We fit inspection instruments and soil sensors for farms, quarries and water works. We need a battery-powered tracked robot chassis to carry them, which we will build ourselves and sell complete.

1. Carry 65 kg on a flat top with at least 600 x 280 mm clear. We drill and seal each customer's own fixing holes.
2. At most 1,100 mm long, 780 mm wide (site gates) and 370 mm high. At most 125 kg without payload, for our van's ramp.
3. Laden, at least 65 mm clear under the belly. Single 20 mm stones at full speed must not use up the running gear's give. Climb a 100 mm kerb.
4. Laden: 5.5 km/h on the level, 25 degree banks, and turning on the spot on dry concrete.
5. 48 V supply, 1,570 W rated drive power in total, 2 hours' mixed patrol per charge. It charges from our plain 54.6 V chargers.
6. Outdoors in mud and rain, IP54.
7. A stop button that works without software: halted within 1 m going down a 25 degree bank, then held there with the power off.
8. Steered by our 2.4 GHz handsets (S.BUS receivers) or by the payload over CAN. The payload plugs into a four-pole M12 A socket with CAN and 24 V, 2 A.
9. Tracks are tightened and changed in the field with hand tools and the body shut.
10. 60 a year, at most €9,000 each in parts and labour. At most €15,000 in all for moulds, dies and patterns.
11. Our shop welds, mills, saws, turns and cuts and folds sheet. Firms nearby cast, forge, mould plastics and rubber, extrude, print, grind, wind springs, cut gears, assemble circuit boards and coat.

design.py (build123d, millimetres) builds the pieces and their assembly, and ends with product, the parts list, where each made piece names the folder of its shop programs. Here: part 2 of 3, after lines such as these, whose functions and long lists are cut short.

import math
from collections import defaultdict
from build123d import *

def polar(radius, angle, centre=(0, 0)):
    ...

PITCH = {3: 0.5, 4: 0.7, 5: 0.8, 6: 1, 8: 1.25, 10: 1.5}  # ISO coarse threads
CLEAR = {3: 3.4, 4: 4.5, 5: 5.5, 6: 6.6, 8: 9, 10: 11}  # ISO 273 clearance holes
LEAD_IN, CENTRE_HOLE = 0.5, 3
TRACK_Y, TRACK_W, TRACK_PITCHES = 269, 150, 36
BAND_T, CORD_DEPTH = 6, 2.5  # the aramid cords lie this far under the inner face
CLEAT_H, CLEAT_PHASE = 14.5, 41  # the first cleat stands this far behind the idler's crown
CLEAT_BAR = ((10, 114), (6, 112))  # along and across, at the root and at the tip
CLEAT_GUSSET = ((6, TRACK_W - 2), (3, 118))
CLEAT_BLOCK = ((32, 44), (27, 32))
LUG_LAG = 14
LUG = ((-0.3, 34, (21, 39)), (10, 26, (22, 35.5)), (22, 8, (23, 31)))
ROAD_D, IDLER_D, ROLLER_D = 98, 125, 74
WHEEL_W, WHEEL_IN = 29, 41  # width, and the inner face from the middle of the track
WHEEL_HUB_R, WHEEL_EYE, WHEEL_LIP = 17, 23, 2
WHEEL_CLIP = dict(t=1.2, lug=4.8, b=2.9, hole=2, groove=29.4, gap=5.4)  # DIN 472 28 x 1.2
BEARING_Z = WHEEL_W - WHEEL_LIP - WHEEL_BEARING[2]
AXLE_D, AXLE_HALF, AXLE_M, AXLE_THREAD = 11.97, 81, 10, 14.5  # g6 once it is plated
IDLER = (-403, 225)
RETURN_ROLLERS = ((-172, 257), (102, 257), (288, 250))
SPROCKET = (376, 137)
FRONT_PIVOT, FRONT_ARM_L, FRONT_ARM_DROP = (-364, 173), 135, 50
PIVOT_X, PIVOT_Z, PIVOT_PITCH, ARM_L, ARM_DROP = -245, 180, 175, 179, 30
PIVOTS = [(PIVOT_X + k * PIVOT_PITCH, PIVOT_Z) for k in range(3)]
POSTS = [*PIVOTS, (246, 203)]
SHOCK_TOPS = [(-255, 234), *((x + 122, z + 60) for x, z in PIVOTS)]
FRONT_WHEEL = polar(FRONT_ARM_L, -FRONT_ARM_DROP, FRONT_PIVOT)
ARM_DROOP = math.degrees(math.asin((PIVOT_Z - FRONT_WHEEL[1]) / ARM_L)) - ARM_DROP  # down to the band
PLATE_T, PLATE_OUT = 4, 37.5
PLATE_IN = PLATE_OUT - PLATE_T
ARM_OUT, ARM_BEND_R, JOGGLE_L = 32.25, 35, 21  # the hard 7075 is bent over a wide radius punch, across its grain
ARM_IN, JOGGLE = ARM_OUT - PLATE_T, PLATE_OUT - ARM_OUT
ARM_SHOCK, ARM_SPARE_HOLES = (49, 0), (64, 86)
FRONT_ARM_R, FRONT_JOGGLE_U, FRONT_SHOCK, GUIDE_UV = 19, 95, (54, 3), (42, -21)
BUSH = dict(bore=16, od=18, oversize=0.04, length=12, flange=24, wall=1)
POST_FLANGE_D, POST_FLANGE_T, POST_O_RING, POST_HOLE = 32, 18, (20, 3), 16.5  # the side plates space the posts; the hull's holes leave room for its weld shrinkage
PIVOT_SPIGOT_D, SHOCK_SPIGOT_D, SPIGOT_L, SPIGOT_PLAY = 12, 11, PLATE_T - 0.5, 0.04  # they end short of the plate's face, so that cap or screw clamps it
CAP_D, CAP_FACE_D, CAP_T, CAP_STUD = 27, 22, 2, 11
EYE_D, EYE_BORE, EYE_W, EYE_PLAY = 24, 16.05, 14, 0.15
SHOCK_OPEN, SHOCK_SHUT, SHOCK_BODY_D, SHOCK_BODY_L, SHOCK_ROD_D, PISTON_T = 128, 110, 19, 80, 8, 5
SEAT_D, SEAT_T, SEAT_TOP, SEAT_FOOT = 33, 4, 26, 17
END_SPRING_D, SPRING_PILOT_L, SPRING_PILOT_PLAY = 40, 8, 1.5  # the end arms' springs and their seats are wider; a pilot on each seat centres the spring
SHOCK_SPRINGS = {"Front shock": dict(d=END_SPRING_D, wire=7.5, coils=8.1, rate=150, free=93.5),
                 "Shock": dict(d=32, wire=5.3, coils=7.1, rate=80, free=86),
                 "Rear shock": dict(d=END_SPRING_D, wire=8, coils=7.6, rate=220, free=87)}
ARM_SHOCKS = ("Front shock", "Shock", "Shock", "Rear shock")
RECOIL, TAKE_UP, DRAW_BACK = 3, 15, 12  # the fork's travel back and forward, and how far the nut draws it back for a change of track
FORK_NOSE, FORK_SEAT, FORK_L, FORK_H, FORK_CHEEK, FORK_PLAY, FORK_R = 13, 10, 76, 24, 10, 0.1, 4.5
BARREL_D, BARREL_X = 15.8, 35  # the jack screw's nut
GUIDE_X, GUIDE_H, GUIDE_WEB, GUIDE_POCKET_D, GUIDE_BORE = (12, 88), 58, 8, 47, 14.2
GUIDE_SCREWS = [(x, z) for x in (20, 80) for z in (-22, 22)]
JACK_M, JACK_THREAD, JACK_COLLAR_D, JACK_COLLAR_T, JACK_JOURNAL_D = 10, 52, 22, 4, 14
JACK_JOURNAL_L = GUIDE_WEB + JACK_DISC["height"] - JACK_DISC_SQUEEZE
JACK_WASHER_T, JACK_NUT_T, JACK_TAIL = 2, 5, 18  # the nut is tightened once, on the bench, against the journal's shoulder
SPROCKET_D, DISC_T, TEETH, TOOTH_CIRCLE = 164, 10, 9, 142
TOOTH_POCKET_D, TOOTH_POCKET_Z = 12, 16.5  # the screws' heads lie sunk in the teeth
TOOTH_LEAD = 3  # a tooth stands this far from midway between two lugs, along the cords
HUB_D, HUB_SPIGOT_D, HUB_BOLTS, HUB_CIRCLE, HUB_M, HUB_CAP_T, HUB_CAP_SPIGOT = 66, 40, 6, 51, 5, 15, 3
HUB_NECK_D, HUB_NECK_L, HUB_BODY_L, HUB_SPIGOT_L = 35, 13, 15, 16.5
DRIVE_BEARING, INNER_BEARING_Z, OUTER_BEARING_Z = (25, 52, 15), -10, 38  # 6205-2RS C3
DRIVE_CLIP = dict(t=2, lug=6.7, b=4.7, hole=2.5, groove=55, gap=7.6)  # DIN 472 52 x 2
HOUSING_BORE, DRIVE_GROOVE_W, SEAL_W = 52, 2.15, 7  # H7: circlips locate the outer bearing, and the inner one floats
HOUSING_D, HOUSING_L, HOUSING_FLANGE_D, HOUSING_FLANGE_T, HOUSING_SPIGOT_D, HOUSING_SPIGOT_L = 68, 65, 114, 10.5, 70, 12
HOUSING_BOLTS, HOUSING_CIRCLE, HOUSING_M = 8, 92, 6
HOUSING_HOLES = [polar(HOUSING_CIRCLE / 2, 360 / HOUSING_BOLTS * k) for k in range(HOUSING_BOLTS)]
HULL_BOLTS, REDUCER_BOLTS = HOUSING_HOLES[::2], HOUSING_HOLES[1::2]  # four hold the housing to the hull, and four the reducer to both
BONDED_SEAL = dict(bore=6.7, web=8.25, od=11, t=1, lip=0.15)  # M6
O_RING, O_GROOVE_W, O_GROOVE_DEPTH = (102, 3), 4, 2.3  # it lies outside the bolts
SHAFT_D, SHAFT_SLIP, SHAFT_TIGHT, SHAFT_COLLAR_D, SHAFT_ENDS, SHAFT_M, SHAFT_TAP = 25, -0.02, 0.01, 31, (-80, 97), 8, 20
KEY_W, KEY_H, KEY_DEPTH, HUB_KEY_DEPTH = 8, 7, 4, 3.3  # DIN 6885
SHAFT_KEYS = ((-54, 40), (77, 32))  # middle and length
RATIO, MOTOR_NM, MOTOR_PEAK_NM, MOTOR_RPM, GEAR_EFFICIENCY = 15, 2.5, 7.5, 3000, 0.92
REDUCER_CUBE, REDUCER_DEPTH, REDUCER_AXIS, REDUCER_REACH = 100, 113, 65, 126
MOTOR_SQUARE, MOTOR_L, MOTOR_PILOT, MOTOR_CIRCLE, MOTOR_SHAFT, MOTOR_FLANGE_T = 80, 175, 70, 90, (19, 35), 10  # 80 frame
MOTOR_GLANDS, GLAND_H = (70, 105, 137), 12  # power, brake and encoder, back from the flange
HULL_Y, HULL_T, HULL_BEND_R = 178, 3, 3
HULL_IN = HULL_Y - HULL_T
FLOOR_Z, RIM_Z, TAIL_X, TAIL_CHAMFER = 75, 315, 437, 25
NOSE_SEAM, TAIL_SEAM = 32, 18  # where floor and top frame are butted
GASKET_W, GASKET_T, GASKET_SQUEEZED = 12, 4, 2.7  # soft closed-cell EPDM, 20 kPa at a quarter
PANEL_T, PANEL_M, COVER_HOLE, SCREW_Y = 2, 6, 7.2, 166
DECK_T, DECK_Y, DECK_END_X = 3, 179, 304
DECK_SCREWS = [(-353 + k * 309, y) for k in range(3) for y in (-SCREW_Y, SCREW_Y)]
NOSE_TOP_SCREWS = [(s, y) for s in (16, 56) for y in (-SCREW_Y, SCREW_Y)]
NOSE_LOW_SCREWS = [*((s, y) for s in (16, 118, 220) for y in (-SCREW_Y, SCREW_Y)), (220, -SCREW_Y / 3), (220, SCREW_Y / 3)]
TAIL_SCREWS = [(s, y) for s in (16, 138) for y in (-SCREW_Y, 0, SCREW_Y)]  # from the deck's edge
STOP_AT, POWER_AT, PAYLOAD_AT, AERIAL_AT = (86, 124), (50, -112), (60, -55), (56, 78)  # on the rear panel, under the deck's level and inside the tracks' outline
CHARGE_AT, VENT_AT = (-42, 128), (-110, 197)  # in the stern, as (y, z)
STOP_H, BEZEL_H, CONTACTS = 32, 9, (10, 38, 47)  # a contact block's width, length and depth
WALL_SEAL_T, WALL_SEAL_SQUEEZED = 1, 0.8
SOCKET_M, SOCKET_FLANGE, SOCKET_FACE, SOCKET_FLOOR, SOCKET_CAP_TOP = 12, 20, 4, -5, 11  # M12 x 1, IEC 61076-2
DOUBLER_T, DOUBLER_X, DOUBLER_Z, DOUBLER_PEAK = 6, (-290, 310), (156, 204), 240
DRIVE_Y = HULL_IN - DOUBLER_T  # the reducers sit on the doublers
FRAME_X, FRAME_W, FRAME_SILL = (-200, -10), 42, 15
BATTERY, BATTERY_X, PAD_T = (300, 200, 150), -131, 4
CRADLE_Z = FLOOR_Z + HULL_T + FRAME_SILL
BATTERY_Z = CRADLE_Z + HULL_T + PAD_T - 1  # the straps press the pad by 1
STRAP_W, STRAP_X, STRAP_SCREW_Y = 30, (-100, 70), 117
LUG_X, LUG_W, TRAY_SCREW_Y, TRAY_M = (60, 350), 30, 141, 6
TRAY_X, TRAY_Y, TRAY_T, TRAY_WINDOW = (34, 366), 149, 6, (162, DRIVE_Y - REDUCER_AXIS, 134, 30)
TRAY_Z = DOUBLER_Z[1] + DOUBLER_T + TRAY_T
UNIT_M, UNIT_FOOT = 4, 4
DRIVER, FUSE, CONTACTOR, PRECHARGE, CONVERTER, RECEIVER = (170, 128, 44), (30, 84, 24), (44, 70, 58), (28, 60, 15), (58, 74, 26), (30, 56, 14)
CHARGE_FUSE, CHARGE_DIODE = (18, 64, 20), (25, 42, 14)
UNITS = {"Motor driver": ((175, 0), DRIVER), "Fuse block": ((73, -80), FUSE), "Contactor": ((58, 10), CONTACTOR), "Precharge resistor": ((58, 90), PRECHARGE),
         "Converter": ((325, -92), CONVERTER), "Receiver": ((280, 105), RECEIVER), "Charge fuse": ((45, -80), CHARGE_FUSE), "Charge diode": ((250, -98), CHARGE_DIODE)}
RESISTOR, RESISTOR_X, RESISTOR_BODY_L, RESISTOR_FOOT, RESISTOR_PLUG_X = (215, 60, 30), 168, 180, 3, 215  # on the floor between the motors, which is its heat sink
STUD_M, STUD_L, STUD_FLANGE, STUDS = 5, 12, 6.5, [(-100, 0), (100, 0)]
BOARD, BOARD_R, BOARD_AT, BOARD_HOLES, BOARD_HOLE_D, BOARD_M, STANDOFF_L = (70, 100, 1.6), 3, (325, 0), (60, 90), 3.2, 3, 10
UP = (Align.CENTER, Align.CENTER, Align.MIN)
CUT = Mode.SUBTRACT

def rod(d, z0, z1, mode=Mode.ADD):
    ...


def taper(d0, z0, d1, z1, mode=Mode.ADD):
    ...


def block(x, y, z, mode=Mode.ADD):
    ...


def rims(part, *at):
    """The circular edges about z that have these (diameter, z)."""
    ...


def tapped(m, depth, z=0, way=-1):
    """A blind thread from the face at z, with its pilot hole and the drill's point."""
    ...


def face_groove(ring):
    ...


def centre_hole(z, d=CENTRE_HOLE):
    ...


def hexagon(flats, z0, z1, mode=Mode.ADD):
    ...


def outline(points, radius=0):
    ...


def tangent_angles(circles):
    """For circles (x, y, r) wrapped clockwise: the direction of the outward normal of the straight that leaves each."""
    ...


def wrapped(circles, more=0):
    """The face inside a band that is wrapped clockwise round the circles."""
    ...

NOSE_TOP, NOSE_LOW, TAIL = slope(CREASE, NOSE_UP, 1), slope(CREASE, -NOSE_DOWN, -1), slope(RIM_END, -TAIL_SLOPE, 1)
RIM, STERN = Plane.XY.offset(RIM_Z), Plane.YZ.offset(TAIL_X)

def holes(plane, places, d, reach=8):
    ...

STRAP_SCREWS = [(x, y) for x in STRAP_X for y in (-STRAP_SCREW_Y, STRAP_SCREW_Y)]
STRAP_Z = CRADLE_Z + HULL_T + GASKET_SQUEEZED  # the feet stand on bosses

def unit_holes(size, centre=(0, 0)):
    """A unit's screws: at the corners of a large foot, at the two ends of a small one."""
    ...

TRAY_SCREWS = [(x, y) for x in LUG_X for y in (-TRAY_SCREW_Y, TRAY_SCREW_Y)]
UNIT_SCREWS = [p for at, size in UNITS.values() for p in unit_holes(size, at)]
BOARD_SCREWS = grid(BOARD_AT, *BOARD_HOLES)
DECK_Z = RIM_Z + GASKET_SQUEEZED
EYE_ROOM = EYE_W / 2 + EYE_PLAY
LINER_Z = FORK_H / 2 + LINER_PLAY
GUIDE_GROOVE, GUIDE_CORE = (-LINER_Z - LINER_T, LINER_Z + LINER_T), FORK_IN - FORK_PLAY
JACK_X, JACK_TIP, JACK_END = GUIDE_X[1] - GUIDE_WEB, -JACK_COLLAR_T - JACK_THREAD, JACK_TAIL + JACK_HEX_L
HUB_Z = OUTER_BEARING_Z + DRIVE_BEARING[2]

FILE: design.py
def make_hub_cap():
    with BuildPart() as cap:
        rod(HUB_D, 0, HUB_CAP_T)
        rod(HUB_SPIGOT_D - 0.1, -HUB_CAP_SPIGOT, 0)
        chamfer(rims(cap, (HUB_D, HUB_CAP_T), (HUB_D, 0), (HUB_SPIGOT_D - 0.1, -HUB_CAP_SPIGOT)), LEAD_IN)
        rod(CLEAR[SHAFT_M], -HUB_CAP_SPIGOT, HUB_CAP_T, CUT)
        with PolarLocations(HUB_CIRCLE / 2, HUB_BOLTS):
            rod(CLEAR[HUB_M], 0, HUB_CAP_T, CUT)
    return cap.part


SHAFT_COLLAR = (INNER_BEARING_Z + DRIVE_BEARING[2], OUTER_BEARING_Z)


def make_output_shaft():
    with BuildPart() as shaft:
        rod(SHAFT_D + SHAFT_SLIP, *SHAFT_ENDS)
        rod(SHAFT_D + SHAFT_TIGHT, INNER_BEARING_Z, HUB_Z)  # k6 for both bearings
        rod(SHAFT_COLLAR_D, *SHAFT_COLLAR)
        chamfer(rims(shaft, *((SHAFT_D + SHAFT_SLIP, z) for z in SHAFT_ENDS)), 1)
        tapped(SHAFT_M, SHAFT_TAP, SHAFT_ENDS[1])
        centre_hole(SHAFT_ENDS[0])
        with BuildSketch(Plane.YZ.offset(SHAFT_D / 2 - KEY_DEPTH)):
            for middle, length in SHAFT_KEYS:
                with Locations((0, middle)):
                    SlotOverall(length, KEY_W, rotation=90)
        extrude(amount=KEY_H, mode=CUT)
    return shaft.part


DRIVE_GROOVES = (OUTER_BEARING_Z - DRIVE_GROOVE_W, HUB_Z)


def make_bearing_housing():
    pilot = HOUSING_SPIGOT_D - SPIGOT_PLAY
    with BuildPart() as housing:
        rod(pilot, -HOUSING_SPIGOT_L, 0)
        rod(HOUSING_FLANGE_D, 0, HOUSING_FLANGE_T)
        rod(HOUSING_D, HOUSING_FLANGE_T, HOUSING_L)
        rod(HOUSING_BORE, -HOUSING_SPIGOT_L, HOUSING_L, CUT)
        chamfer(rims(housing, (pilot, -HOUSING_SPIGOT_L), (HOUSING_FLANGE_D, 0), (HOUSING_FLANGE_D, HOUSING_FLANGE_T), (HOUSING_D, HOUSING_L),
                     (HOUSING_BORE, -HOUSING_SPIGOT_L), (HOUSING_BORE, HOUSING_L)), LEAD_IN)
        for z in DRIVE_GROOVES:
            rod(DRIVE_CLIP["groove"], z, z + DRIVE_GROOVE_W, CUT)
        face_groove(O_RING)
        with Locations(*HOUSING_HOLES):
            rod(CLEAR[HOUSING_M], 0, HOUSING_FLANGE_T, CUT)
    return housing.part


# ---------------------------------------------------------------- bought: track and shocks

def on_arm(pivot, drop, uv):
    return polar(uv[1], 90 - drop, polar(uv[0], -drop, pivot))


GUIDE_ROLLER = on_arm(FRONT_PIVOT, FRONT_ARM_DROP, GUIDE_UV)
TRACK_CIRCLES = [(*IDLER, IDLER_D / 2), *((*p, ROLLER_D / 2) for p in RETURN_ROLLERS), (*SPROCKET, SPROCKET_D / 2),
                 (*polar(ARM_L, -ARM_DROP - ARM_DROOP, PIVOTS[-1]), ROAD_D / 2), (*FRONT_WHEEL, ROAD_D / 2), (*GUIDE_ROLLER, ROLLER_D / 2)]


def track_runs():
    """The straights and wraps of the cord line from the idler's crown on: length, circle, normal, and whether it wraps."""
    angles, runs = tangent_angles(TRACK_CIRCLES), []
    for k, (a, b) in enumerate(zip(TRACK_CIRCLES, [*TRACK_CIRCLES[1:], TRACK_CIRCLES[0]])):
        runs.append((math.sqrt(math.dist(a[:2], b[:2]) ** 2 - (a[2] - b[2]) ** 2), a, angles[k], False))
        runs.append((math.radians((angles[k] - angles[(k + 1) % len(angles)]) % 360) * (b[2] + CORD_DEPTH), b, angles[k], True))
    return runs


TRACK_L = sum(run[0] for run in track_runs())
TRACK_PITCH = TRACK_L / TRACK_PITCHES


def on_track(s):
    """The point of the band's inner face at this length of cord, and the outward normal there."""
    s %= TRACK_L
    for length, (x, z, r), normal, wraps in track_runs():
        if s <= length:
            normal -= math.degrees(s / (r + CORD_DEPTH)) * wraps
            return polar(0 if wraps else s, normal - 90, polar(r, normal, (x, z))), normal
        s -= length


def track_places(first):
    stations = [on_track(first + k * TRACK_PITCH) for k in range(TRACK_PITCHES)]
    return [Location(Plane((*p, 0), (*polar(1, normal - 90), 0), (*polar(1, normal), 0))) for p, normal in stations]


def stump(*sections):
    """A rubber block through these sections: height, length, and span across."""
    with BuildPart(mode=Mode.PRIVATE) as piece:
        for z, length, (y0, y1) in sections:
            with BuildSketch(Plane((0, (y0 + y1) / 2, z))):
                Rectangle(length, abs(y1 - y0))
        loft(ruled=True)
    return piece.part


def cleat_part(sizes, sunk):
    return stump(*((z, length, (-width / 2, width / 2)) for z, (length, width) in zip((BAND_T - sunk, BAND_T + CLEAT_H), sizes)))


def make_track():
    cleat = cleat_part(CLEAT_BAR, 1) + cleat_part(CLEAT_GUSSET, 0.5) + cleat_part(CLEAT_BLOCK, 3.5)
    lugs = [stump(*((-height, length, (way * y0, way * y1)) for height, length, (y0, y1) in LUG)) for way in (-1, 1)]
    with BuildPart() as track:
        extrude(wrapped(TRACK_CIRCLES, BAND_T) - wrapped(TRACK_CIRCLES), amount=TRACK_W / 2, both=True)
        with Locations(*track_places(CLEAT_PHASE)):
            add(cleat)
        with Locations(*track_places(CLEAT_PHASE + LUG_LAG)):
            add(lugs)
    return track.part


def shock_eye():
    with Locations(Plane.XZ):
        Cylinder(EYE_D / 2, EYE_W)
        Cylinder(EYE_BORE / 2, EYE_W + 10, mode=CUT)


def end_seat(unit):
    """The diameters of an end spring's seat and of its pilot."""
    spring = SHOCK_SPRINGS[unit]
    return spring["d"], spring["d"] - 2 * spring["wire"] - SPRING_PILOT_PLAY


def make_shock_body(seat_d=SEAT_D, pilot_d=None):
    with BuildPart() as body:
        rod(EYE_W - 2, -9, -14)
        rod(SHOCK_BODY_D, -13, -SHOCK_BODY_L)
        rod(seat_d, SEAT_T - SEAT_TOP, -SEAT_TOP)  # preload collar
        with PolarLocations(seat_d / 2, 6):
            rod(5, SEAT_T - SEAT_TOP, -SEAT_TOP, CUT)
        if pilot_d:
            rod(pilot_d, -SEAT_TOP, -SEAT_TOP - SPRING_PILOT_L)
        rod(SHOCK_BODY_D - 4, -30, 6 - SHOCK_BODY_L, CUT)
        rod(SHOCK_ROD_D + 0.06, -30, -SHOCK_BODY_L, CUT)
        shock_eye()
    return body.part


def make_shock_rod(seat_d=SEAT_D, pilot_d=None):
    piston = SHOCK_OPEN - SHOCK_BODY_L + 6
    with BuildPart() as piston_rod:
        rod(EYE_W - 2, 9, 14)
        rod(seat_d, SEAT_FOOT - SEAT_T, SEAT_FOOT)
        if pilot_d:
            rod(pilot_d, SEAT_FOOT, SEAT_FOOT + SPRING_PILOT_L)
        rod(SHOCK_BODY_D - 2, SEAT_FOOT, SHOCK_SHUT - SHOCK_BODY_L)  # bump stop
        rod(SHOCK_ROD_D, SEAT_FOOT, piston)
        rod(SHOCK_BODY_D - 4.06, piston, piston + PISTON_T)
        shock_eye()
    return piston_rod.part


SHOCK_FEET = [on_arm(FRONT_PIVOT, FRONT_ARM_DROP, FRONT_SHOCK), *(on_arm(pivot, ARM_DROP, ARM_SHOCK) for pivot in PIVOTS)]


def make_shock_spring(unit):
    spring, station = SHOCK_SPRINGS[unit], ARM_SHOCKS.index(unit)
    length = math.dist(SHOCK_FEET[station], SHOCK_TOPS[station]) - SEAT_TOP - SEAT_FOOT
    with BuildPart() as coils:
        with BuildLine() as coil:
            Helix((length - 1) / spring["coils"], length - 1, (spring["d"] - spring["wire"]) / 2, center=(0, 0, 0.5))
        with BuildSketch(Plane(coil.line @ 0, z_dir=coil.line % 0)):
            Circle(spring["wire"] / 2)
        sweep(is_frenet=True)
        block((-SEAT_D, SEAT_D), (-SEAT_D, SEAT_D), (0, length), Mode.INTERSECT)  # ground ends
    return coils.part


# ---------------------------------------------------------------- bought: drive units and electrics

def make_reducer_housing():
    """The output axis is z, the face on the hull's wall z = 0; the motor stands toward -x."""
    with BuildPart() as case:
        block((-REDUCER_CUBE / 2, REDUCER_CUBE / 2), (-REDUCER_CUBE / 2, REDUCER_CUBE / 2), (-REDUCER_DEPTH, -17))
        chamfer(case.edges().filter_by(Axis.Z).group_by(Axis.X)[-1], 16)
        rod(106, -17, 0)
        with Locations(REDUCER_INPUT):
            rod(88, 50, 108)  # planetary stage
            block((-42, 42), (-42, 42), (108, REDUCER_REACH))
            rod(MOTOR_PILOT, REDUCER_REACH - 4, REDUCER_REACH, CUT)
            rod(44, 84, REDUCER_REACH, CUT)
            rod(20.06, 40, 84, CUT)
            with PolarLocations(MOTOR_CIRCLE / 2, 4, 45):
                rod(5, REDUCER_REACH - 14, REDUCER_REACH, CUT)
        rod(HOUSING_SPIGOT_D, -4, 0, CUT)
        rod(58, -6, 0, CUT)
        rod(40.06, 6 - REDUCER_DEPTH, 0, CUT)
        rod(88, -84, -36, CUT)  # room of the bevel stage
        with Locations(*REDUCER_BOLTS):
            rod(HOUSING_M, -15, 0, CUT)
    return case.part


REDUCER_INPUT = Plane((0, 0, -REDUCER_AXIS), (0, 1, 0), (-1, 0, 0))


def make_reducer_output():
    with BuildPart() as wheel:
        rod(40, 6.1 - REDUCER_DEPTH, -7)
        rod(84, -50.5, -36.1)
        taper(84, -50.5, 48, -56.5)  # crown wheel
        rod(SHAFT_D, -REDUCER_DEPTH, 0, CUT)
        chamfer(rims(wheel, (SHAFT_D, -7)), 1.5)
        block((0, SHAFT_D / 2 + HUB_KEY_DEPTH), (-KEY_W / 2, KEY_W / 2), (-REDUCER_DEPTH, 0), CUT)
    return wheel.part


def make_reducer_input():
    """Along z, from the output axis to the motor."""
    with BuildPart() as pinion:
        taper(16, 24, 28, 42)
        rod(20, 42, 84.1)
        rod(40, 84.1, REDUCER_REACH - 6)
        rod(MOTOR_SHAFT[0], REDUCER_REACH - MOTOR_SHAFT[1] - 1, REDUCER_REACH, CUT)
        block((0, 12.3), (-3, 3), (REDUCER_REACH - MOTOR_SHAFT[1] - 1, REDUCER_REACH), CUT)
    return pinion.part


MOTOR_ROTOR = ((46, 22, 96), (60, 117, 125), (36, 152, 154))  # magnets, brake disc and code disc: diameter, from, to


def make_motor_case():
    """The flange is z = 0, the body lies along z, the cables leave toward y."""
    half = MOTOR_SQUARE / 2
    with BuildPart() as case:
        block((-half, half), (-half, half), (0, MOTOR_L))
        chamfer(case.edges().filter_by(Axis.Z), 3)
        with GridLocations(MOTOR_SQUARE, MOTOR_SQUARE, 2, 2):
            block((-14, 14), (-14, 14), (MOTOR_FLANGE_T, MOTOR_L), CUT)  # the flange screws are reached along these
        rod(MOTOR_PILOT - 0.02, -3, 0)
        with PolarLocations(MOTOR_CIRCLE / 2, 4, 45):
            rod(CLEAR[5], 0, MOTOR_FLANGE_T, CUT)
        for z, d in zip(MOTOR_GLANDS, (20, 13, 16)):
            with Locations(Plane((0, half, z), z_dir=(0, 1, 0))):
                rod(d, 0, GLAND_H)
        rod(MOTOR_SHAFT[0] + 0.06, -3, 160, CUT)
        for d, z0, z1 in MOTOR_ROTOR:
            rod(d + 1, z0 - 0.1, z1 + 0.1, CUT)
    return case.part


def make_motor_rotor():
    with BuildPart() as rotor:
        rod(MOTOR_SHAFT[0], -MOTOR_SHAFT[1], 158)
        for d, z0, z1 in MOTOR_ROTOR:
            rod(d, z0, z1)
        with BuildSketch(Plane.YZ.offset(6)):
            with Locations((0, -20)):
                SlotOverall(25, 6, rotation=90)
        extrude(amount=6, mode=CUT)
    return rotor.part


def unit_foot(size, body):
    """A foot with screw holes, and a case of this plan on it."""
    block((-size[0] / 2, size[0] / 2), (-size[1] / 2, size[1] / 2), (0, UNIT_FOOT))
    block((-body[0] / 2, body[0] / 2), (-body[1] / 2, body[1] / 2), (0, size[2]))
    holes(Plane.XY, unit_holes(size), CLEAR[UNIT_M])


DRIVER_PLUG_Z, DRIVER_PLUG_Y, FUSE_STUD_Y, CONTACTOR_STUD_Y = 30, DRIVER[1] / 2 + 4, 20, 11
BATTERY_POSTS, BATTERY_POST_H = [(BATTERY[0] / 2 - 20, y) for y in (-70, 70)], 14
GLAND_X = [SPROCKET[0] - REDUCER_REACH - back for back in MOTOR_GLANDS]


def make_motor_driver():
    length, width, height = DRIVER
    with BuildPart() as driver:
        unit_foot(DRIVER, (length - 26, width - 12))
        with GridLocations(1, 8, 1, 14):
            block((-length / 2, length / 2), (-2.5, 2.5), (height - 6, height), CUT)  # fins
        for way in (-1, 1):
            for x, plug in zip((x - UNITS["Motor driver"][0][0] for x in GLAND_X), (30, 12, 16)):
                block((x - plug / 2, x + plug / 2), (way * 50, way * DRIVER_PLUG_Y), (DRIVER_PLUG_Z - 7, DRIVER_PLUG_Z + 7))  # keyed plugs of phases, brake and encoder
        x = RESISTOR_PLUG_X - UNITS["Motor driver"][0][0]
        block((x - 8, x + 8), (50, DRIVER_PLUG_Y), (DRIVER_PLUG_Z - 7, DRIVER_PLUG_Z + 7))  # keyed plug of the brake resistor
        block((-length / 2 + 2, 13 - length / 2), (-30, 30), (14, 36))  # supply terminals
        block((length / 2 - 13, length / 2 - 6), (-25, 25), (24, 38))  # CAN and brake supply
    return driver.part


def make_fuse_block():
    with BuildPart() as fuse:
        unit_foot(FUSE, (FUSE[0], FUSE[1] - 24))
        with GridLocations(1, 2 * FUSE_STUD_Y, 1, 2):
            rod(14, FUSE[2], FUSE[2] + 8)  # booted studs
        block((-5, 5), (-10, 10), (FUSE[2], FUSE[2] + 4))
    return fuse.part


def make_charge_fuse():
    with BuildPart() as fuse:
        unit_foot(CHARGE_FUSE, (CHARGE_FUSE[0], CHARGE_FUSE[1] - 24))
        block((-4, 4), (-9, 9), (CHARGE_FUSE[2], CHARGE_FUSE[2] + 6))  # the blade fuse, between the two terminals
    return fuse.part


def make_charge_diode():
    with BuildPart() as diode:
        unit_foot(CHARGE_DIODE, (CHARGE_DIODE[0], CHARGE_DIODE[1] - 22))
    return diode.part


def make_contactor():
    with BuildPart() as contactor:
        unit_foot((*CONTACTOR[:2], 10), (20, 20))
        rod(CONTACTOR[0], 0, CONTACTOR[2] - 10)
        with GridLocations(1, 2 * CONTACTOR_STUD_Y, 1, 2):
            rod(15, CONTACTOR[2] - 10, CONTACTOR[2])  # booted studs
        block((0, CONTACTOR[0] / 2 + 7), (-6, 6), (30, 40))  # coil plug
    return contactor.part


def make_precharge_resistor():
    with BuildPart() as resistor:
        unit_foot(PRECHARGE, (PRECHARGE[0] - 12, PRECHARGE[1] - 24))
    return resistor.part


def make_brake_resistor():
    length, width, height = RESISTOR
    with BuildPart() as resistor:
        Box(RESISTOR_BODY_L, width, height, align=UP)
        chamfer(resistor.edges().filter_by(Axis.X).group_by(Axis.Z)[-1], 5)
        Box(length, width, RESISTOR_FOOT, align=UP)
        holes(Plane.XY, STUDS, STUD_FLANGE + 0.5)
    return resistor.part


def make_converter():
    with BuildPart() as converter:
        unit_foot(CONVERTER, (CONVERTER[0], CONVERTER[1] - 24))
        with GridLocations(1, 7, 1, 6):
            block((-CONVERTER[0], CONVERTER[0]), (-2, 2), (CONVERTER[2] - 6, CONVERTER[2]), CUT)
    return converter.part


def make_receiver():
    with BuildPart() as receiver:
        unit_foot(RECEIVER, (RECEIVER[0], RECEIVER[1] - 24))
    return receiver.part


def make_battery():
    length, width, height = BATTERY
    with BuildPart() as battery:
        Box(length, width, height, align=UP)
        fillet(battery.edges().filter_by(Axis.Z), 8)
        with Locations(*BATTERY_POSTS):
            rod(18, height, height + BATTERY_POST_H)  # booted terminals
        block((length / 2, length / 2 + 12), (-52, -32), (34, 50))  # keyed charge plug
        with GridLocations(1, 120, 1, 2):
            block((-20, 20), (-12, 12), (height - 12, height), CUT)  # finger grips
    return battery.part


def make_button_body():
    with BuildPart() as body:
        rod(29.5, 0, BEZEL_H)
        fillet(rims(body, (29.5, BEZEL_H)), 1.2)
        rod(22, -13, 0)
        rod(18.2, 2, BEZEL_H, CUT)
    return body.part


def make_stop_head():
    with BuildPart() as head:
        rod(40, STOP_H - 16, STOP_H)
        fillet(rims(head, (40, STOP_H)), 9.5)
        rod(18.04, BEZEL_H - 2, STOP_H - 16)
    return head.part


def make_power_head():
    with BuildPart() as head:
        rod(18.04, 5, BEZEL_H)
        fillet(rims(head, (18.04, BEZEL_H)), 0.8)
    return head.part


def make_button_contacts():
    width, length, depth = CONTACTS
    with BuildPart() as contacts:
        block((-15, 15), (-15, 15), (-19, -13))
        with GridLocations(width, 1, 2, 1):
            block((0.15 - width / 2, width / 2 - 0.15), (-length / 2, length / 2), (-depth, -19))
    return contacts.part


def make_panel_nut(d, flats, height):
    with BuildPart() as nut:
        hexagon(flats, 0, -height)
        rod(d, 0, -height, CUT)
    return nut.part


def make_socket():
    """M12 panel socket with an M16 x 1.5 neck."""
    with BuildPart() as socket:
        rod(SOCKET_FLANGE, 0, SOCKET_FACE)
        rod(16, -15, 0)
        rod(SOCKET_M, SOCKET_FLOOR, SOCKET_FACE, CUT)
        rod(8.4, SOCKET_FLOOR, 3.5)
        with PolarLocations(2.75, 4, 45):
            rod(1.4, -4, 3.5, CUT)
    return socket.part

def make_socket_cap():
    with BuildPart() as cap:
        rod(SOCKET_M, SOCKET_FLOOR + 2, SOCKET_FACE)
        rod(18, SOCKET_FACE, SOCKET_CAP_TOP)
        chamfer(rims(cap, (SOCKET_M, SOCKET_FLOOR + 2), (18, SOCKET_CAP_TOP)), LEAD_IN)
        rod(9, SOCKET_FLOOR, SOCKET_FACE + 1, CUT)
        with PolarLocations(9.5, 12):
            rod(2.5, SOCKET_FACE + 2, SOCKET_CAP_TOP, CUT)  # grip
    return cap.part


def make_aerial():
    with BuildPart() as aerial:
        rod(6.35, -12, 0)
        rod(11, 0, 10)
        taper(11, 10, 8, 28)
        fillet(rims(aerial, (8, 28)), 3)
    return aerial.part


def make_vent():
    with BuildPart() as vent:
        rod(12, -10, 0)
        hexagon(17, 0, 3)
        rod(16, 3, 7)
        rod(6, -10, 2, CUT)
    return vent.part


# ---------------------------------------------------------------- standard parts

def shank(m, length):
    rod(m, 0.6 - length, 0)
    taper(m, 0.6 - length, m - 1.2, -length)


def make_cap_screw(m, length):
    head, key = {3: (5.5, 2.5), 4: (7, 3), 5: (8.5, 4), 6: (10, 5), 8: (13, 6), 10: (16, 8)}[m]
    with BuildPart() as screw:
        rod(head, 0, m)
        chamfer(rims(screw, (head, m)), 0.08 * m)
        shank(m, length)
        hexagon(key, 0.45 * m, m, CUT)
    return screw.part


def make_button_screw(m, length):
    head, height, key = {5: (9.5, 2.75, 3), 6: (10.5, 3.3, 4), 8: (14, 4.4, 5)}[m]
    with BuildPart() as screw:
        with BuildSketch(Plane.XZ):
            with BuildLine():
                Polyline((0.2 * head, height), (0, height), (0, 0), (head / 2, 0), (head / 2, 0.15 * height))
                RadiusArc((head / 2, 0.15 * height), (0.2 * head, height), -0.6 * head)
            make_face()
        revolve(axis=Axis.Z)
        shank(m, length)
        hexagon(key, 0.4 * height, height, CUT)
    return screw.part


def chamfered_hexagon(part, flats, height):
    rod(flats * 1.16, 0, height)
    chamfer(part.edges().filter_by(GeomType.CIRCLE), 0.08 * flats)
    hexagon(flats, 0, height, Mode.INTERSECT)


def make_lock_nut():
    with BuildPart() as nut:
        chamfered_hexagon(nut, 16, 8.4)
        rod(15, 8.4, 11.4)
        fillet(rims(nut, (15, 11.4)), 1.1)
        rod(AXLE_M, 0, 11.4, CUT)
    return nut.part


def make_thin_nut():
    with BuildPart() as nut:
        chamfered_hexagon(nut, 16, JACK_NUT_T)
        rod(JACK_M, 0, JACK_NUT_T, CUT)
    return nut.part


def make_disc_spring(outer, bore, t, height):
    with BuildPart() as disc:
        revolve(Plane.XZ * outline([(outer / 2, 0), (outer / 2, t), (bore / 2, height), (bore / 2, height - t)], 0.12 * t), Axis.Z)
    return disc.part


def make_flange_nut():
    with BuildPart() as nut:
        chamfered_hexagon(nut, 8, 5)
        rod(11.8, 0, 1)
        taper(11.8, 1, 8, 1.8)
        rod(STUD_M, 0, 5, CUT)
    return nut.part


def make_weld_stud():
    """ISO 13918 PT"""
    with BuildPart() as pin:
        rod(STUD_M, 0, STUD_L)
        chamfer(rims(pin, (STUD_M, STUD_L)), LEAD_IN)
        rod(STUD_FLANGE, 0, 1)
    return pin.part


def make_flange_bolt(m, length):
    """DIN 6921 M6"""
    with BuildPart() as bolt:
        chamfered_hexagon(bolt, 10, 6.6)
        rod(14.2, 0, 1.1)
        taper(14.2, 1.1, 10, 2)
        shank(m, length)
    return bolt.part


def make_bonded_seal_lip():
    r, web, t, lip = BONDED_SEAL["bore"] / 2, BONDED_SEAL["web"] / 2 - 0.01, BONDED_SEAL["t"], BONDED_SEAL["lip"]
    half = [(r, 0.3 * t), (r + 0.25 * (web - r), -lip), ((r + web) / 2, -lip), (web, 0)]
    with BuildPart() as seal:
        revolve(Plane.XZ * outline([*half, *((x, t - z) for x, z in half[::-1])]), Axis.Z)
    return seal.part


def make_ring(bore, outside, width):
    with BuildPart() as ring:
        rod(outside, 0, width)
        rod(bore, 0, width, CUT)
    return ring.part


def race(bearing):
    """Where a bearing's inner ring ends."""
    return bearing[0] + 0.32 * (bearing[1] - bearing[0])


def make_circlip(t, lug, b, hole, groove, gap):
    outer = groove / 2
    reach, across = outer - lug + hole, gap / 2 + hole
    turn = math.asin(across / reach)
    with BuildPart() as ring:
        with BuildSketch():
            Circle(outer + b)
            with Locations((0, -0.2 * b)):
                Circle(outer - 0.8 * b, mode=CUT)
            with Locations(Location((0, 0, 0), (0, 0, math.degrees(turn)))):
                with Locations((-gap / 4, -outer)):
                    Rectangle(2 * hole + gap / 2, 2 * lug)
            mirror(about=Plane.YZ)
            Circle(outer, mode=Mode.INTERSECT)
            Rectangle(gap, 2 * outer, align=(Align.CENTER, Align.MAX), mode=CUT)
            with Locations(*[(side * across, -reach * math.cos(turn)) for side in (-1, 1)]):
                Circle(hole / 2, mode=CUT)
        extrude(amount=t)
    return ring.part


def make_bush():
    with BuildPart() as bush:
        rod(BUSH["od"] + BUSH["oversize"], BUSH["wall"] - BUSH["length"], 0)
        chamfer(bush.edges().group_by(Axis.Z)[0], 0.3)
        rod(BUSH["flange"], 0, BUSH["wall"])
        Cylinder(BUSH["bore"] / 2, 3 * BUSH["length"], mode=CUT)
    return bush.part


def make_shaft_seal():
    """DIN 3760 AS, packed with grease between its two lips."""
    r, h = HUB_NECK_D / 2, (DRIVE_BEARING[1] - HUB_NECK_D) / 2
    ring = [(0.93, 0), (1, 0.1), (1, 0.9), (0.93, 1), (0.76, 1), (0.72, 0.95), (0.72, 0.28)]
    lip = [(0.3, 0.28), (0.25, 0.42), (0.3, 0.56), (0.3, 0.76), (0.36, 0.8), (0.36, 0.88), (0.3, 0.95), (0.23, 0.95), (0, 0.72), (0.205, 0.28)]
    dust_lip = [(0.2, 0.19), (0, 0.1), (0, 0.04), (0.25, 0.02), (0.25, 0)]
    with BuildPart() as seal:
        revolve(Plane.XZ * outline([*((r + a * h, b * SEAL_W) for a, b in ring), *((r + a * SEAL_W, b * SEAL_W) for a, b in lip + dust_lip)]), Axis.Z)
    return seal.part


def make_o_ring(bore, cord):
    with BuildPart() as ring:
        Torus((bore + cord) / 2, cord / 2)
    return ring.part


def make_key(width, height, length):
    with BuildPart() as key:
        with BuildSketch():
            SlotOverall(length, width)
        extrude(amount=height)
        chamfer(key.faces().filter_by(Plane.XY).edges(), 0.3)
    return key.part


def make_standoff():
    with BuildPart() as standoff:
        hexagon(5.5, 0, STANDOFF_L)
        rod(3, STANDOFF_L - 6, STANDOFF_L, CUT)
        shank(3, 6)
    return standoff.part


# ---------------------------------------------------------------- layout

places, bodies = defaultdict(list), defaultdict(list, hull=[])
joins, joints, stops, loops, couples, springs, drives = [], [], [], [], [], [], []
X, Z, AXLE_WAY = [1, 0, 0], [0, 0, 1], [0, -1, 0]  # wheels turn positively when it drives ahead
SIDES = {"left": -1, "right": 1}


def put(piece, place, body="hull"):
    places[piece].append(Location(place) if isinstance(place, Plane) else place)
    bodies[body].append(f"{piece}-{len(places[piece])}")
    return bodies[body][-1]


def across(at, y, way, turn=0):
    """The piece's z along way * y, its x turned up from the robot's x."""
    along = polar(1, turn)
    return Location(Plane((at[0], y, at[1]), (along[0], 0, along[1]), (0, way, 0)))


def sideways(way):
    return [0, way, 0]


def against(way):
    return [-v for v in way]


def step(copies, way=None, travel=0):
    copies = [copies] if isinstance(copies, str) else list(copies)
    return {"put": copies, "from": list(way), "travel": travel} if way else {"put": copies}


def led(copies, *path):
    return {**step(copies), "path": [list(move) for move in path]}


def group(name, steps, way, travel):
    return [{"group": name, "steps": steps}, step("@" + name, way, travel)]


def join(kind, copy, *others):
    joins.extend([copy, other, kind] for other in others)


def hinge(name, on, at, y, **more):
    joints.append({"name": name, "type": "hinge", "on": on, "moves": name, "at": [at[0], y, at[1]], "axis": AXLE_WAY, **more})


def screws(piece, plane, spots, z):
    return [put(piece, Location(plane) * Pos(x, y, z)) for x, y in spots]


def bosses(sheet, *faces):
    """TIG welded all round from behind, before the sheet goes into the jig."""
    steps = [step(sheet)]
    for plane, spots in faces:
        nuts = screws("Screw boss", plane, spots, GASKET_SQUEEZED)
        join("weld", sheet, *nuts)
        steps.append(step(nuts, plane.z_dir, 15))
    return steps


CRADLE, RESISTOR_SEAT = Plane((BATTERY_X, 0, CRADLE_Z + HULL_T)), Plane((RESISTOR_X, 0, FLOOR_Z + HULL_T))


def hull_weldment():
    """MIG fillets outside; the two butt seams are ground flush. The housings' threads are drilled in a jig after welding."""
    floor, frame = put("Hull floor", Pos()), put("Top frame", Pos())
    walls = [put("Hull side", across((0, 0), way * (HULL_Y - HULL_T / 2) + HULL_T / 2, -1)) for way in (-1, 1)]
    doublers = [put("Doubler", across((0, 0), way * (HULL_IN - DOUBLER_T / 2) + DOUBLER_T / 2, -1)) for way in (-1, 1)]
    ribs = [put("Cross frame", Plane.YZ.offset(x)) for x in FRAME_X]
    cradle = put("Battery cradle", Pos(BATTERY_X, 0, CRADLE_Z))
    studs = screws("Weld stud", RESISTOR_SEAT, STUDS, 0)
    steps = [*bosses(floor, (NOSE_LOW, [p for p in NOSE_LOW_SCREWS if p[0] > NOSE_SEAM])), step(studs, Z, 10), step(ribs, Z, 30),
             *group("cradle", bosses(cradle, (CRADLE, STRAP_SCREWS)), Z, 230)]
    for way, wall, doubler in zip((-1, 1), walls, doublers):
        lugs = [put("Tray lug", Pos(x, way * TRAY_SCREW_Y, DOUBLER_Z[1]) * Rot(0, 0, 90 - 90 * way)) for x in LUG_X]
        join("weld", wall, floor, frame, doubler, *ribs, *lugs)
        steps += group(f"wall {way}", [step(wall), step(doubler, sideways(-way), 20), step(lugs, Z, 20)], sideways(way), 60)
    join("weld", floor, frame, *ribs, *studs)
    join("weld", cradle, *ribs)
    faces = (NOSE_LOW, [p for p in NOSE_LOW_SCREWS if p[0] < NOSE_SEAM]), (NOSE_TOP, NOSE_TOP_SCREWS), (RIM, DECK_SCREWS), (TAIL, TAIL_SCREWS)
    return steps + group("top frame", bosses(frame, *faces), Z, 100)


def wheels(fitting, name, on, at, y, wheel, turn, collar="Axle collar", seat=PLATE_OUT):
    """Twin wheels on a fixed axle; its two nuts clamp inner rings, collars, plates and spacer into one stack."""
    pair = []
    for way, which in ((math.copysign(1, y), "outer"), (-math.copysign(1, y), "inner")):
        body, face = f"{name} {which}", across(at, y + way * WHEEL_IN, way, turn)
        rim, outer = put(wheel, face, body), put("Wheel bearing outer ring", face * Pos(0, 0, BEARING_Z), body)
        inner, clip = put("Wheel bearing inner ring", face * Pos(0, 0, BEARING_Z), on), put("Wheel circlip", face * Pos(0, 0, BEARING_Z - WHEEL_CLIP["t"]), body)
        join("press", outer, rim)
        join("snap", clip, rim)
        hinge(body, on, at, y + way * (WHEEL_IN + WHEEL_W / 2))
        fitting[which] += [step(put(collar, across(at, y + way * seat, way), on), sideways(way), 55),
                           *group(body, [step(rim), step([outer, inner], sideways(-way), 32), step(clip, sideways(-way), 20)], sideways(way), 45),
                           step(put("Axle nut", face * Pos(0, 0, WHEEL_W - WHEEL_LIP), on), sideways(way), 16)]
        pair.append((body, rim))
    return pair


def swing_arm(fitting, side, number, pivot, top):
    """An arm with its shock and wheels. Gives the wheels that lie on the band."""
    s, name, front = SIDES[side], f"{side} arm {number}", number == 1
    y, out = s * TRACK_Y, sideways(s)
    drop, length = (FRONT_ARM_DROP, FRONT_ARM_L) if front else (ARM_DROP, ARM_L)
    tip, eye = on_arm(pivot, drop, (length, 0)), SHOCK_FEET[number - 1]
    plates, bushes, washers, bolts = {}, {}, {}, {}
    for way in (-1, 1):
        plates[way] = put({-1: "Left front arm", 1: "Right front arm"}[way] if front else "Long arm", across(pivot, y + way * ARM_OUT, way, -drop), name)
        bushes[way] = put("Pivot bush", across(pivot, y + way * ARM_OUT, way), name)
        washers[way] = put("Shock washer", across(eye, y + way * ARM_OUT, way), name)
        bolts[way] = put("Shock screw with thread lock", across(eye, y + way * (ARM_OUT + WASHER_T), way), name)
        join("press", bushes[way], plates[way])
    sleeve, pin = put("Pivot sleeve", across(pivot, y - ARM_IN, 1), name), put("Lower shock pin", across(eye, y, s), name)
    join("press", sleeve, *bushes.values())
    stations = [(tip, "Axle spacer", PLATE_IN), (GUIDE_ROLLER, "Guide spacer", ARM_IN)][:1 + front]
    axles = [put("Axle", across(at, y, s), name) for at, _, _ in stations]
    spacers = [put(piece, across(at, y - half, 1), name) for at, piece, half in stations]

    eyes = math.dist(eye, top)
    up = [(top[0] - eye[0]) / eyes, 0, (top[1] - eye[1]) / eyes]
    foot, barrel, piston = Location(Plane((eye[0], y, eye[1]), (up[2], 0, -up[0]), up)), f"{side} shock {number}", f"{side} piston {number}"
    unit = ARM_SHOCKS[number - 1]
    shock = [put(f"{unit} body", foot * Pos(0, 0, eyes), barrel), put(f"{unit} rod", foot, piston), put(f"{unit} spring", foot * Pos(0, 0, SEAT_FOOT), barrel)]
    a, b = math.dist(pivot, eye), math.dist(pivot, top)
    bump = math.degrees(math.acos((a * a + b * b - eyes ** 2) / (2 * a * b)) - math.acos((a * a + b * b - SHOCK_SHUT ** 2) / (2 * a * b)))
    hinge(name, "hull", pivot, y, range=[0 if front else -ARM_DROOP, bump])
    hinge(barrel, "hull", top, y)
    joints.append({"name": piston, "type": "slide", "on": barrel, "moves": piston, "at": [eye[0], y, eye[1]], "axis": up})
    loops.append({"between": [piston, name], "at": [eye[0], y, eye[1]], "axis": AXLE_WAY})
    seats = [list((foot * Pos(0, 0, z)).position) for z in (SEAT_FOOT, eyes - SEAT_TOP)]
    springs.append({"copy": shock[2], "from": [name, seats[0]], "to": [barrel, seats[1]]})  # its foot sits on the rod, whose eye is pinned to the arm

    pair = wheels(fitting, f"{side} road wheel {number}", name, tip, y, "Road wheel", WHEEL_TURNS[number])
    stops.extend([{"joint": name, "at": bump, "between": shock[:2]}, {"joint": name, "at": 0 if front else -ARM_DROOP, "between": [pair[0][1], f"Track-{1 + (s > 0)}"]}])
    steps = [step(plates[-s]), step([sleeve, pin, *axles], out, 55), step(spacers, out, 120), step([bushes[-s], washers[-s]], against(out), 15), step(bolts[-s], against(out), 20),
             step(shock, out, 45), step(put("Lower shock spacer", across(eye, y + s * EYE_ROOM, s), name), out, 25)]
    fitting["arms"][:0] = group(name, steps, out, 130)
    fitting["cheeks"][:0] = [step(plates[s], out, 60), step([bushes[s], washers[s]], out, 15), step(bolts[s], out, 20)]
    return pair + wheels(fitting, f"{side} guide roller", name, GUIDE_ROLLER, y, "Roller", 0, "Guide collar", ARM_OUT) if front else []


WASHER_T, WHEEL_TURNS = 1.6, (27, 11, 31, 18, 31)


def tensioner(side):
    """Built on the bench: the barrel nut catches the screw while the spring is still slack, and draws the fork in against it.

    With the track on and the robot standing empty, the screw is wound out until the nut meets the front of its slot, and back by one turn.
    The band then has 1000 N, which is more than a track can brake with, and 690 N at 3 g laden. A blow on the idler ends on the nut.
    """
    y, slide, jack, barrel = SIDES[side] * TRACK_Y, f"{side} tensioner", f"{side} jack screw", f"{side} barrel nut"
    datum, axle, a_mm = Pos(IDLER[0], y, IDLER[1]), [IDLER[0], y, IDLER[1]], -360 / PITCH[JACK_M]
    shoulder, seat = (datum * Plane.YZ.offset(x).location for x in (JACK_X, FORK_SEAT))
    guide, fork, spring = put("Tension guide", datum), put("Idler fork", datum, slide), put("Idler spring", seat)
    screw, nut = put("Jack screw", shoulder, jack), put("Barrel nut", datum * Pos(BARREL_X, 0, 0), barrel)  # greased
    disc, washer = put("Jack disc spring", shoulder * Pos(0, 0, GUIDE_WEB)), put("Jack washer", shoulder * Pos(0, 0, JACK_JOURNAL_L), jack)
    lock = put("Jack lock nut", shoulder * Pos(0, 0, JACK_JOURNAL_L + JACK_WASHER_T), jack)
    join("glue", lock, screw)  # high-strength thread lock
    liners = {way: [put("Guide liner", datum * Rot(90 - 90 * way, 0, 0) * Pos(0, 0, z)) for z in (GUIDE_GROOVE[0], LINER_Z)] for way in (-1, 1)}

    travel = [JACK_X + JACK_TIP - BARREL_X - BARREL_D / 2, TAKE_UP + DRAW_BACK]
    joints.append({"name": jack, "type": "hinge", "on": "hull", "moves": jack, "at": list(shoulder.position), "axis": X, "range": [a_mm * x for x in travel[::-1]],
                   "after": {slide: -TAKE_UP}, "holds_by": [disc, washer]})
    joints.append({"name": barrel, "type": "slide", "on": "hull", "moves": barrel, "at": axle, "axis": X, "range": travel, "comes_out": True})
    joints.append({"name": slide, "type": "slide", "on": barrel, "moves": slide, "at": axle, "axis": X, "range": [-TAKE_UP, RECOIL]})
    couples.append({"follows": barrel, "drive": jack, "ratio": 1 / a_mm, "between": [nut, screw]})
    stops.extend([{"joint": jack, "at": a_mm * travel[1], "between": [fork, screw]}, *({"joint": slide, "at": x, "between": [fork, nut]} for x in (-TAKE_UP, RECOIL))])
    springs.append({"copy": spring, "from": [slide, list(seat.position)], "to": ["hull", list(shoulder.position)]})
    return [step(guide), step(screw, against(X), 100), step(disc, X, 20), step(washer, X, 20), step(lock, X, 20), step(spring, against(X), 75),
            *group(f"{side} fork", [step(fork), step(nut, Z, 25)], against(X), 80), *(step(liners[way], sideways(way), 15) for way in (-1, 1))]


def suspension(side):
    """One side's plates, arms, tensioner and wheels, built on the bench and screwed to the hull from inside."""
    s = SIDES[side]
    y, out, slide = s * TRACK_Y, sideways(s), f"{side} tensioner"
    plates = {way: put(piece, across((0, 0), y + way * (PLATE_OUT - PLATE_T / 2) + PLATE_T / 2, -1)) for way, piece in ((-s, "Inner side plate"), (s, "Outer side plate"))}
    posts, pin = [put("Post", across(p, s * HULL_Y, s)) for p in POSTS], put("Front pivot pin", across(FRONT_PIVOT, y, s))
    caps = [put("Blind cap", across(p, y + way * PLATE_OUT, way)) for p, way in ((FRONT_PIVOT, -s), (FRONT_PIVOT, s), *((p, s) for p in POSTS[1:3]))]
    for cap, seat in zip(caps, (pin, pin, *posts[1:3])):
        join("glue", cap, seat)  # medium thread lock
    washers = {way: [put("Shock washer", across(p, y + way * PLATE_OUT, way)) for p in SHOCK_TOPS] for way in (-1, 1)}
    tops = {way: [put("Shock screw with thread lock", across(p, y + way * (PLATE_OUT + WASHER_T), way)) for p in SHOCK_TOPS] for way in (-1, 1)}
    fixings = {way: [put("Guide screw with thread lock", across((IDLER[0] + x, IDLER[1] + z), y + way * PLATE_OUT, way)) for x, z in GUIDE_SCREWS] for way in (-1, 1)}
    steps = [step(plates[-s]), step(posts, against(out), 80), step(pin, out, 10), step(caps[0], against(out), 15),
             step([put("Upper shock pin", across(p, y, s)) for p in SHOCK_TOPS], out, 10), step(washers[-s], against(out), 5), step(tops[-s], against(out), 20)]
    fitting, on_band = defaultdict(list), []
    for number, (pivot, top) in enumerate(zip([FRONT_PIVOT, *PIVOTS], SHOCK_TOPS), 1):
        on_band += swing_arm(fitting, side, number, pivot, top)
    steps += fitting["arms"] + fitting["cheeks"]
    steps += [step([put("Upper shock spacer", across(p, y + s * EYE_ROOM, s)) for p in SHOCK_TOPS], out, 30),
              step([put("Axle", across(p, y, s)) for p in RETURN_ROLLERS], out, 55),
              step([put("Axle spacer", across(p, y - PLATE_IN, 1)) for p in RETURN_ROLLERS], out, 120),
              *group(f"{side} tension guide", tensioner(side), out, 80),
              step(fixings[-s], against(out), 15), step(plates[s], out, 55), step(washers[s], out, 5), step(tops[s] + fixings[s], out, 20),
              step(caps[1:], out, 15),
              step([put("Screw cap", across(p, y + s * PLATE_OUT, s)) for p in POSTS[::3]], out, 5),
              step([put("Cap screw with thread lock", across(p, y + s * (PLATE_OUT + CAP_T), s)) for p in POSTS[::3]], out, 15),
              step(put("Axle", across(IDLER, y, s), slide), out, 125)]
    for name, on, at, wheel in [(f"{side} idler", slide, IDLER, "Idler wheel"), *((f"{side} return roller {k}", "hull", p, "Roller") for k, p in enumerate(RETURN_ROLLERS, 1))]:
        on_band += wheels(fitting, name, on, at, y, wheel, WHEEL_TURNS[0])
    steps.append(step([put("Post O-ring", across(p, s * (HULL_Y + O_GROOVE_DEPTH - POST_O_RING[1] / 2), s)) for p in POSTS], against(out), 10))
    bolts = [put("Post screw with thread lock", across(p, s * DRIVE_Y, -s)) for p in POSTS]
    return [*group(f"{side} suspension", steps + fitting["inner"], out, 40), led(bolts, (0, -50 * s, 0), (0, 0, 170))], fitting["outer"], on_band


def sprocket_turn():
    """The sprocket stands with its teeth at the flanks of the lugs."""
    gaps = (on_track(CLEAT_PHASE + LUG_LAG + TOOTH_LEAD + (k + 0.5) * TRACK_PITCH) for k in range(TRACK_PITCHES))
    return max(gaps, key=lambda gap: gap[0][0])[1]


def final_drive(side, on_band):
    """Motor, reducer, output shaft in its own bearings, sprocket and track."""
    s, wheel, rotor = SIDES[side], f"{side} sprocket", f"{side} rotor"
    out, turn = sideways(s), sprocket_turn()
    wall, shaft_at = across(SPROCKET, s * HULL_Y, s), across(SPROCKET, s * HULL_Y, s, turn)
    face, axis_y = across(SPROCKET, s * DRIVE_Y, s), s * (DRIVE_Y - REDUCER_AXIS)
    flange = Location(Plane((SPROCKET[0] - REDUCER_REACH, axis_y, SPROCKET[1]), (0, -1, 0), (-1, 0, 0)))
    reducer = [put("Reducer housing", face), put("Reducer output", across(SPROCKET, s * DRIVE_Y, s, turn), wheel), put("Reducer input", flange * Pos(0, 0, -REDUCER_REACH), rotor)]
    motor = [put("Motor case", flange), put("Motor rotor", flange, rotor)]
    motor_key = put("Motor key", flange * Location(Plane((6, 0, -20), Z, X)), rotor)
    motor_screws = [put("Motor screw with thread lock", flange * Pos(*polar(MOTOR_CIRCLE / 2, 45 + 90 * k), MOTOR_FLANGE_T)) for k in range(4)]
    gearmotor = [{"group": f"{side} gearmotor", "steps": [step(reducer), *group(f"{side} motor", [step(motor), step(motor_key, sideways(-1), 10)], against(X), 40), step(motor_screws, against(X), 25)]},
                 led(f"@{side} gearmotor", (0, -74 * s, 0), (-40, 0, 0), (0, 0, 40), (-140, 0, 0), (0, 0, 220))]

    housing, shaft = put("Bearing housing", wall), put("Output shaft", shaft_at, wheel)
    bearings = [[put("Drive bearing outer ring", wall * Pos(0, 0, z)), put("Drive bearing inner ring", wall * Pos(0, 0, z), wheel)] for z in (INNER_BEARING_Z, OUTER_BEARING_Z)]
    clips = [put("Housing circlip", wall * Pos(0, 0, z)) for z in (OUTER_BEARING_Z - DRIVE_CLIP["t"], HUB_Z)]
    seal = put("Shaft seal", wall * Pos(0, 0, HOUSING_L - 1) * Rot(180, 0, 0))
    keys = [put(piece, shaft_at * Location(Plane((SHAFT_D / 2 - KEY_DEPTH, 0, middle), Z, X)), wheel) for piece, (middle, _) in zip(("Reducer key", "Hub key"), SHAFT_KEYS)]
    key_way = Plane(shaft_at).x_dir
    join("press", housing, seal)
    join("press", shaft, bearings[0][1], bearings[1][1])
    join("snap", housing, *clips)
    steps = group(f"{side} output", [step(housing), step(clips[0], out, 32), *group(f"{side} shaft", [step(shaft), step(bearings[1], out, 62)], out, 150),
                                     step(clips[1], out, 47), step(seal, out, 43), step(bearings[0], against(out), 90), step(keys[0], key_way, 10),
                                     led(keys[1], 4.5 * key_way, (0, 45 * s, 0)),
                                     step(put("Housing O-ring", wall * Pos(0, 0, O_GROOVE_DEPTH - O_RING[1] / 2)), against(out), 86)], out, 86)

    def bolted(bolt, spots):
        seats = [wall * Pos(*at, HOUSING_FLANGE_T) for at in spots]
        return [step([put(piece, seat) for seat in seats for piece in ("Bonded seal ring", "Bonded seal lip")], out, 10),
                step([put(bolt, seat * Pos(0, 0, BONDED_SEAL["t"])) for seat in seats], out, 35)]

    # The housing is bolted on first. The gearmotor slides onto its shaft and pilot from inside, and hangs there until it has its own bolts.
    steps += bolted("Housing bolt with thread lock", HULL_BOLTS) + gearmotor + bolted("Reducer bolt with thread lock", REDUCER_BOLTS)

    middle = across(SPROCKET, s * TRACK_Y, s, turn)
    hub = put("Sprocket hub", shaft_at * Pos(0, 0, HUB_Z), wheel)
    discs = {"outer": put("Outer sprocket", middle, wheel), "inner": put("Inner sprocket", across(SPROCKET, s * TRACK_Y, -s, turn), wheel)}
    crown = middle * Pos(0, 0, DISC_T + HUB_CAP_T)
    stack = [step(hub), step(discs["inner"], out, 50), step(discs["outer"], out, 15),
             step([put("Tooth screw with thread lock", middle * Pos(*polar(TOOTH_CIRCLE / 2, 360 / TEETH * k), TOOTH_POCKET_Z), wheel) for k in range(TEETH)], out, 55),
             step(put("Hub cap", middle * Pos(0, 0, DISC_T), wheel), out, 35),
             step([put("Hub screw with thread lock", crown * Pos(*polar(HUB_CIRCLE / 2, 360 / HUB_BOLTS * k), 0), wheel) for k in range(HUB_BOLTS)], out, 50)]
    # The sprocket is laid into the track, and both slide on together: the idler is drawn back, and the outer wheels come later.
    track = put("Track", across((0, 0), s * TRACK_Y, -1))
    steps += [*group(wheel, [*stack, led(track, (60, 0, -9), (0, 150 * s, 0))], out, 170), step(put("Shaft screw with thread lock", crown, wheel), out, 40)]

    hinge(wheel, "hull", SPROCKET, s * TRACK_Y)
    joints.append({"name": rotor, "type": "hinge", "on": "hull", "moves": rotor, "at": list(flange.position), "axis": X})
    couples.append({"follows": rotor, "drive": wheel, "ratio": s * RATIO, "between": reducer[:0:-1], "unit": True})
    couples.extend({"follows": body, "drive": wheel, "between": [rim, discs[body.split()[-1]]], "belt": track} for body, rim in on_band)
    drives.append({"joint": wheel, "by": motor, "rated": round(MOTOR_NM * RATIO * GEAR_EFFICIENCY, 1), "peak": round(MOTOR_PEAK_NM * RATIO * GEAR_EFFICIENCY, 1),
                   "speed": 6 * MOTOR_RPM / RATIO, "brake": True})
    return steps


def stern():
    """Each fitting is drawn onto its sealing washer by a nut inside"""
    steps = []
    for at, piece, seal, nut in ((CHARGE_AT, "Charge socket", "Socket seal", "Socket nut"), (VENT_AT, "Vent", "Vent seal", "Vent nut")):
        wall = Location(STERN) * Pos(*at)
        steps += [step(put(seal, wall), X, 5), step(put(piece, wall * Pos(0, 0, WALL_SEAL_SQUEEZED)), X, 25),
                  led(put(nut, wall * Pos(0, 0, -HULL_T)), (-70, 0, 0), (0, -at[0], 0), (0, 0, 200))]
    return steps


PANEL = TAIL.offset(GASKET_SQUEEZED + PANEL_T)
SOCKETS = [Location(STERN) * Pos(*CHARGE_AT, WALL_SEAL_SQUEEZED) * Rot(0, 0, -90), Location(PANEL) * Pos(*PAYLOAD_AT, WALL_SEAL_SQUEEZED)]


def rear_panel():
    """The controls are fitted to it on the bench, each on its sealing washer"""
    out, steps = list(PANEL.z_dir), [step(put("Rear panel", PANEL.offset(-PANEL_T)))]
    for at, parts, seal, nut, contacts in (
            (STOP_AT, {"Stop button body": "hull", "Stop button head": "stop button"}, "Switch seal", "Stop button nut", "Stop button contacts"),
            (POWER_AT, {"Power button body": "hull", "Power button head": "power button"}, "Switch seal", "Power button nut", "Power button contacts"),
            (PAYLOAD_AT, {"Payload socket": "hull"}, "Socket seal", "Socket nut", None), (AERIAL_AT, {"Aerial": "hull"}, "Aerial seal", "Aerial nut", None)):
        wall, seated = Location(PANEL) * Pos(*at), Location(PANEL) * Pos(*at, WALL_SEAL_SQUEEZED)
        steps += [step(put(seal, wall), out, 5), step([put(piece, seated, body) for piece, body in parts.items()], out, 25),
                  step(put(nut, wall * Pos(0, 0, -PANEL_T)), against(out), 20)]
        if contacts:
            steps.append(step(put(contacts, seated), against(out), 10))
    for name, at, travel in (("stop button", STOP_AT, 5), ("power button", POWER_AT, 3)):
        joints.append({"name": name, "type": "slide", "on": "hull", "moves": name, "at": list(PANEL.from_local_coords((*at, BEZEL_H))), "axis": against(out), "range": [0, travel]})
    return group("rear panel", steps, out, 55)


def electrics():
    top = Plane.XY.offset(TRAY_Z)
    on_tray = [step(put("Electronics tray", top.offset(-TRAY_T))), step([put(piece, Pos(*at, TRAY_Z)) for piece, (at, _) in UNITS.items()], Z, 10),
               step(screws("Unit screw with nylon patch", top, UNIT_SCREWS, UNIT_FOOT), Z, 15), step(screws("Board standoff", top, BOARD_SCREWS, 0), Z, 10),
               step(put("Control board", Pos(*BOARD_AT, TRAY_Z + STANDOFF_L)), Z, 10), step(screws("Board screw", top, BOARD_SCREWS, STANDOFF_L + BOARD[2]), Z, 10)]
    pad = put("Battery pad", CRADLE)
    join("glue", pad, "Battery cradle-1")  # self-adhesive
    return [step(put("Brake resistor", RESISTOR_SEAT), Z, 240), step(screws("Resistor nut", RESISTOR_SEAT, STUDS, RESISTOR_FOOT), Z, 15),
            {"group": "tray", "steps": on_tray}, led("@tray", (0, 0, 17), (-120, 0, 0), (0, 0, 130)), step(screws("Tray screw with thread lock", top, TRAY_SCREWS, 0), Z, 120),
            step(pad, Z, 240), step(put("Battery", Pos(BATTERY_X, 0, BATTERY_Z)), Z, 240),
            step([put("Battery strap", Pos(BATTERY_X + x, 0, STRAP_Z) * Rot(0, 0, 90)) for x in STRAP_X], Z, 240),
            step(screws("Strap screw with thread lock", CRADLE, STRAP_SCREWS, GASKET_SQUEEZED + PANEL_T), Z, 15)]


def covers():
    top, low, tail, seat = list(NOSE_TOP.z_dir), list(NOSE_LOW.z_dir), list(TAIL.z_dir), GASKET_SQUEEZED + PANEL_T
    lid, brow = put("Deck lid", Pos(0, 0, DECK_Z)), put("Brow", Pos(0, 0, DECK_Z))
    rear_gasket, nose_gasket, deck_gasket = put("Rear gasket", TAIL), put("Nose gasket", NOSE_LOW), put("Deck gasket", RIM)
    join("weld", lid, brow)  # TIG stitches from below
    join("glue", "Top frame-1", rear_gasket, deck_gasket)  # self-adhesive
    join("glue", "Hull floor-1", nose_gasket)
    return [step(rear_gasket, tail, 10), *rear_panel(), step(screws("Deck screw with thread lock", TAIL, TAIL_SCREWS, seat), tail, 15),
            step(nose_gasket, low, 10), step(put("Nose panel", Pos()), against(X), 60),
            step(screws("Panel screw with thread lock", NOSE_TOP, NOSE_TOP_SCREWS, seat), top, 15), step(screws("Panel screw with thread lock", NOSE_LOW, NOSE_LOW_SCREWS, seat), low, 15),
            step(deck_gasket, Z, 10), *group("deck", [step(lid), step(brow, against(Z), 10)], Z, 50),
            step(screws("Deck screw with thread lock", RIM, DECK_SCREWS, GASKET_SQUEEZED + DECK_T), Z, 15),
            *(step(put("Socket cap", socket), Plane(socket).z_dir, 10) for socket in SOCKETS)]


def cable(d, colour, *corners):
    """A lead through these corners, bent to 3.7 diameters."""
    points = [Vector(p) for p in corners]
    ways = [(b - a).normalized() for a, b in zip(points, points[1:])]
    through = [(points[0], ways[0])]
    for corner, before, after in zip(points[1:], ways, ways[1:]):
        back = 3.7 * d * math.tan(math.radians(before.get_angle(after)) / 2)
        through += [(corner - before * back, before), (corner + after * back, after)]
    through.append((points[-1], ways[-1]))
    kept = [p for p, following in zip(through, through[1:]) if (p[0] - following[0]).length > 1] + through[-1:]
    return {"d": d, "finish": f"{colour} rubber", "through": [["hull", [round(v, 1) for v in p], [round(v, 3) for v in way]] for p, way in kept]}
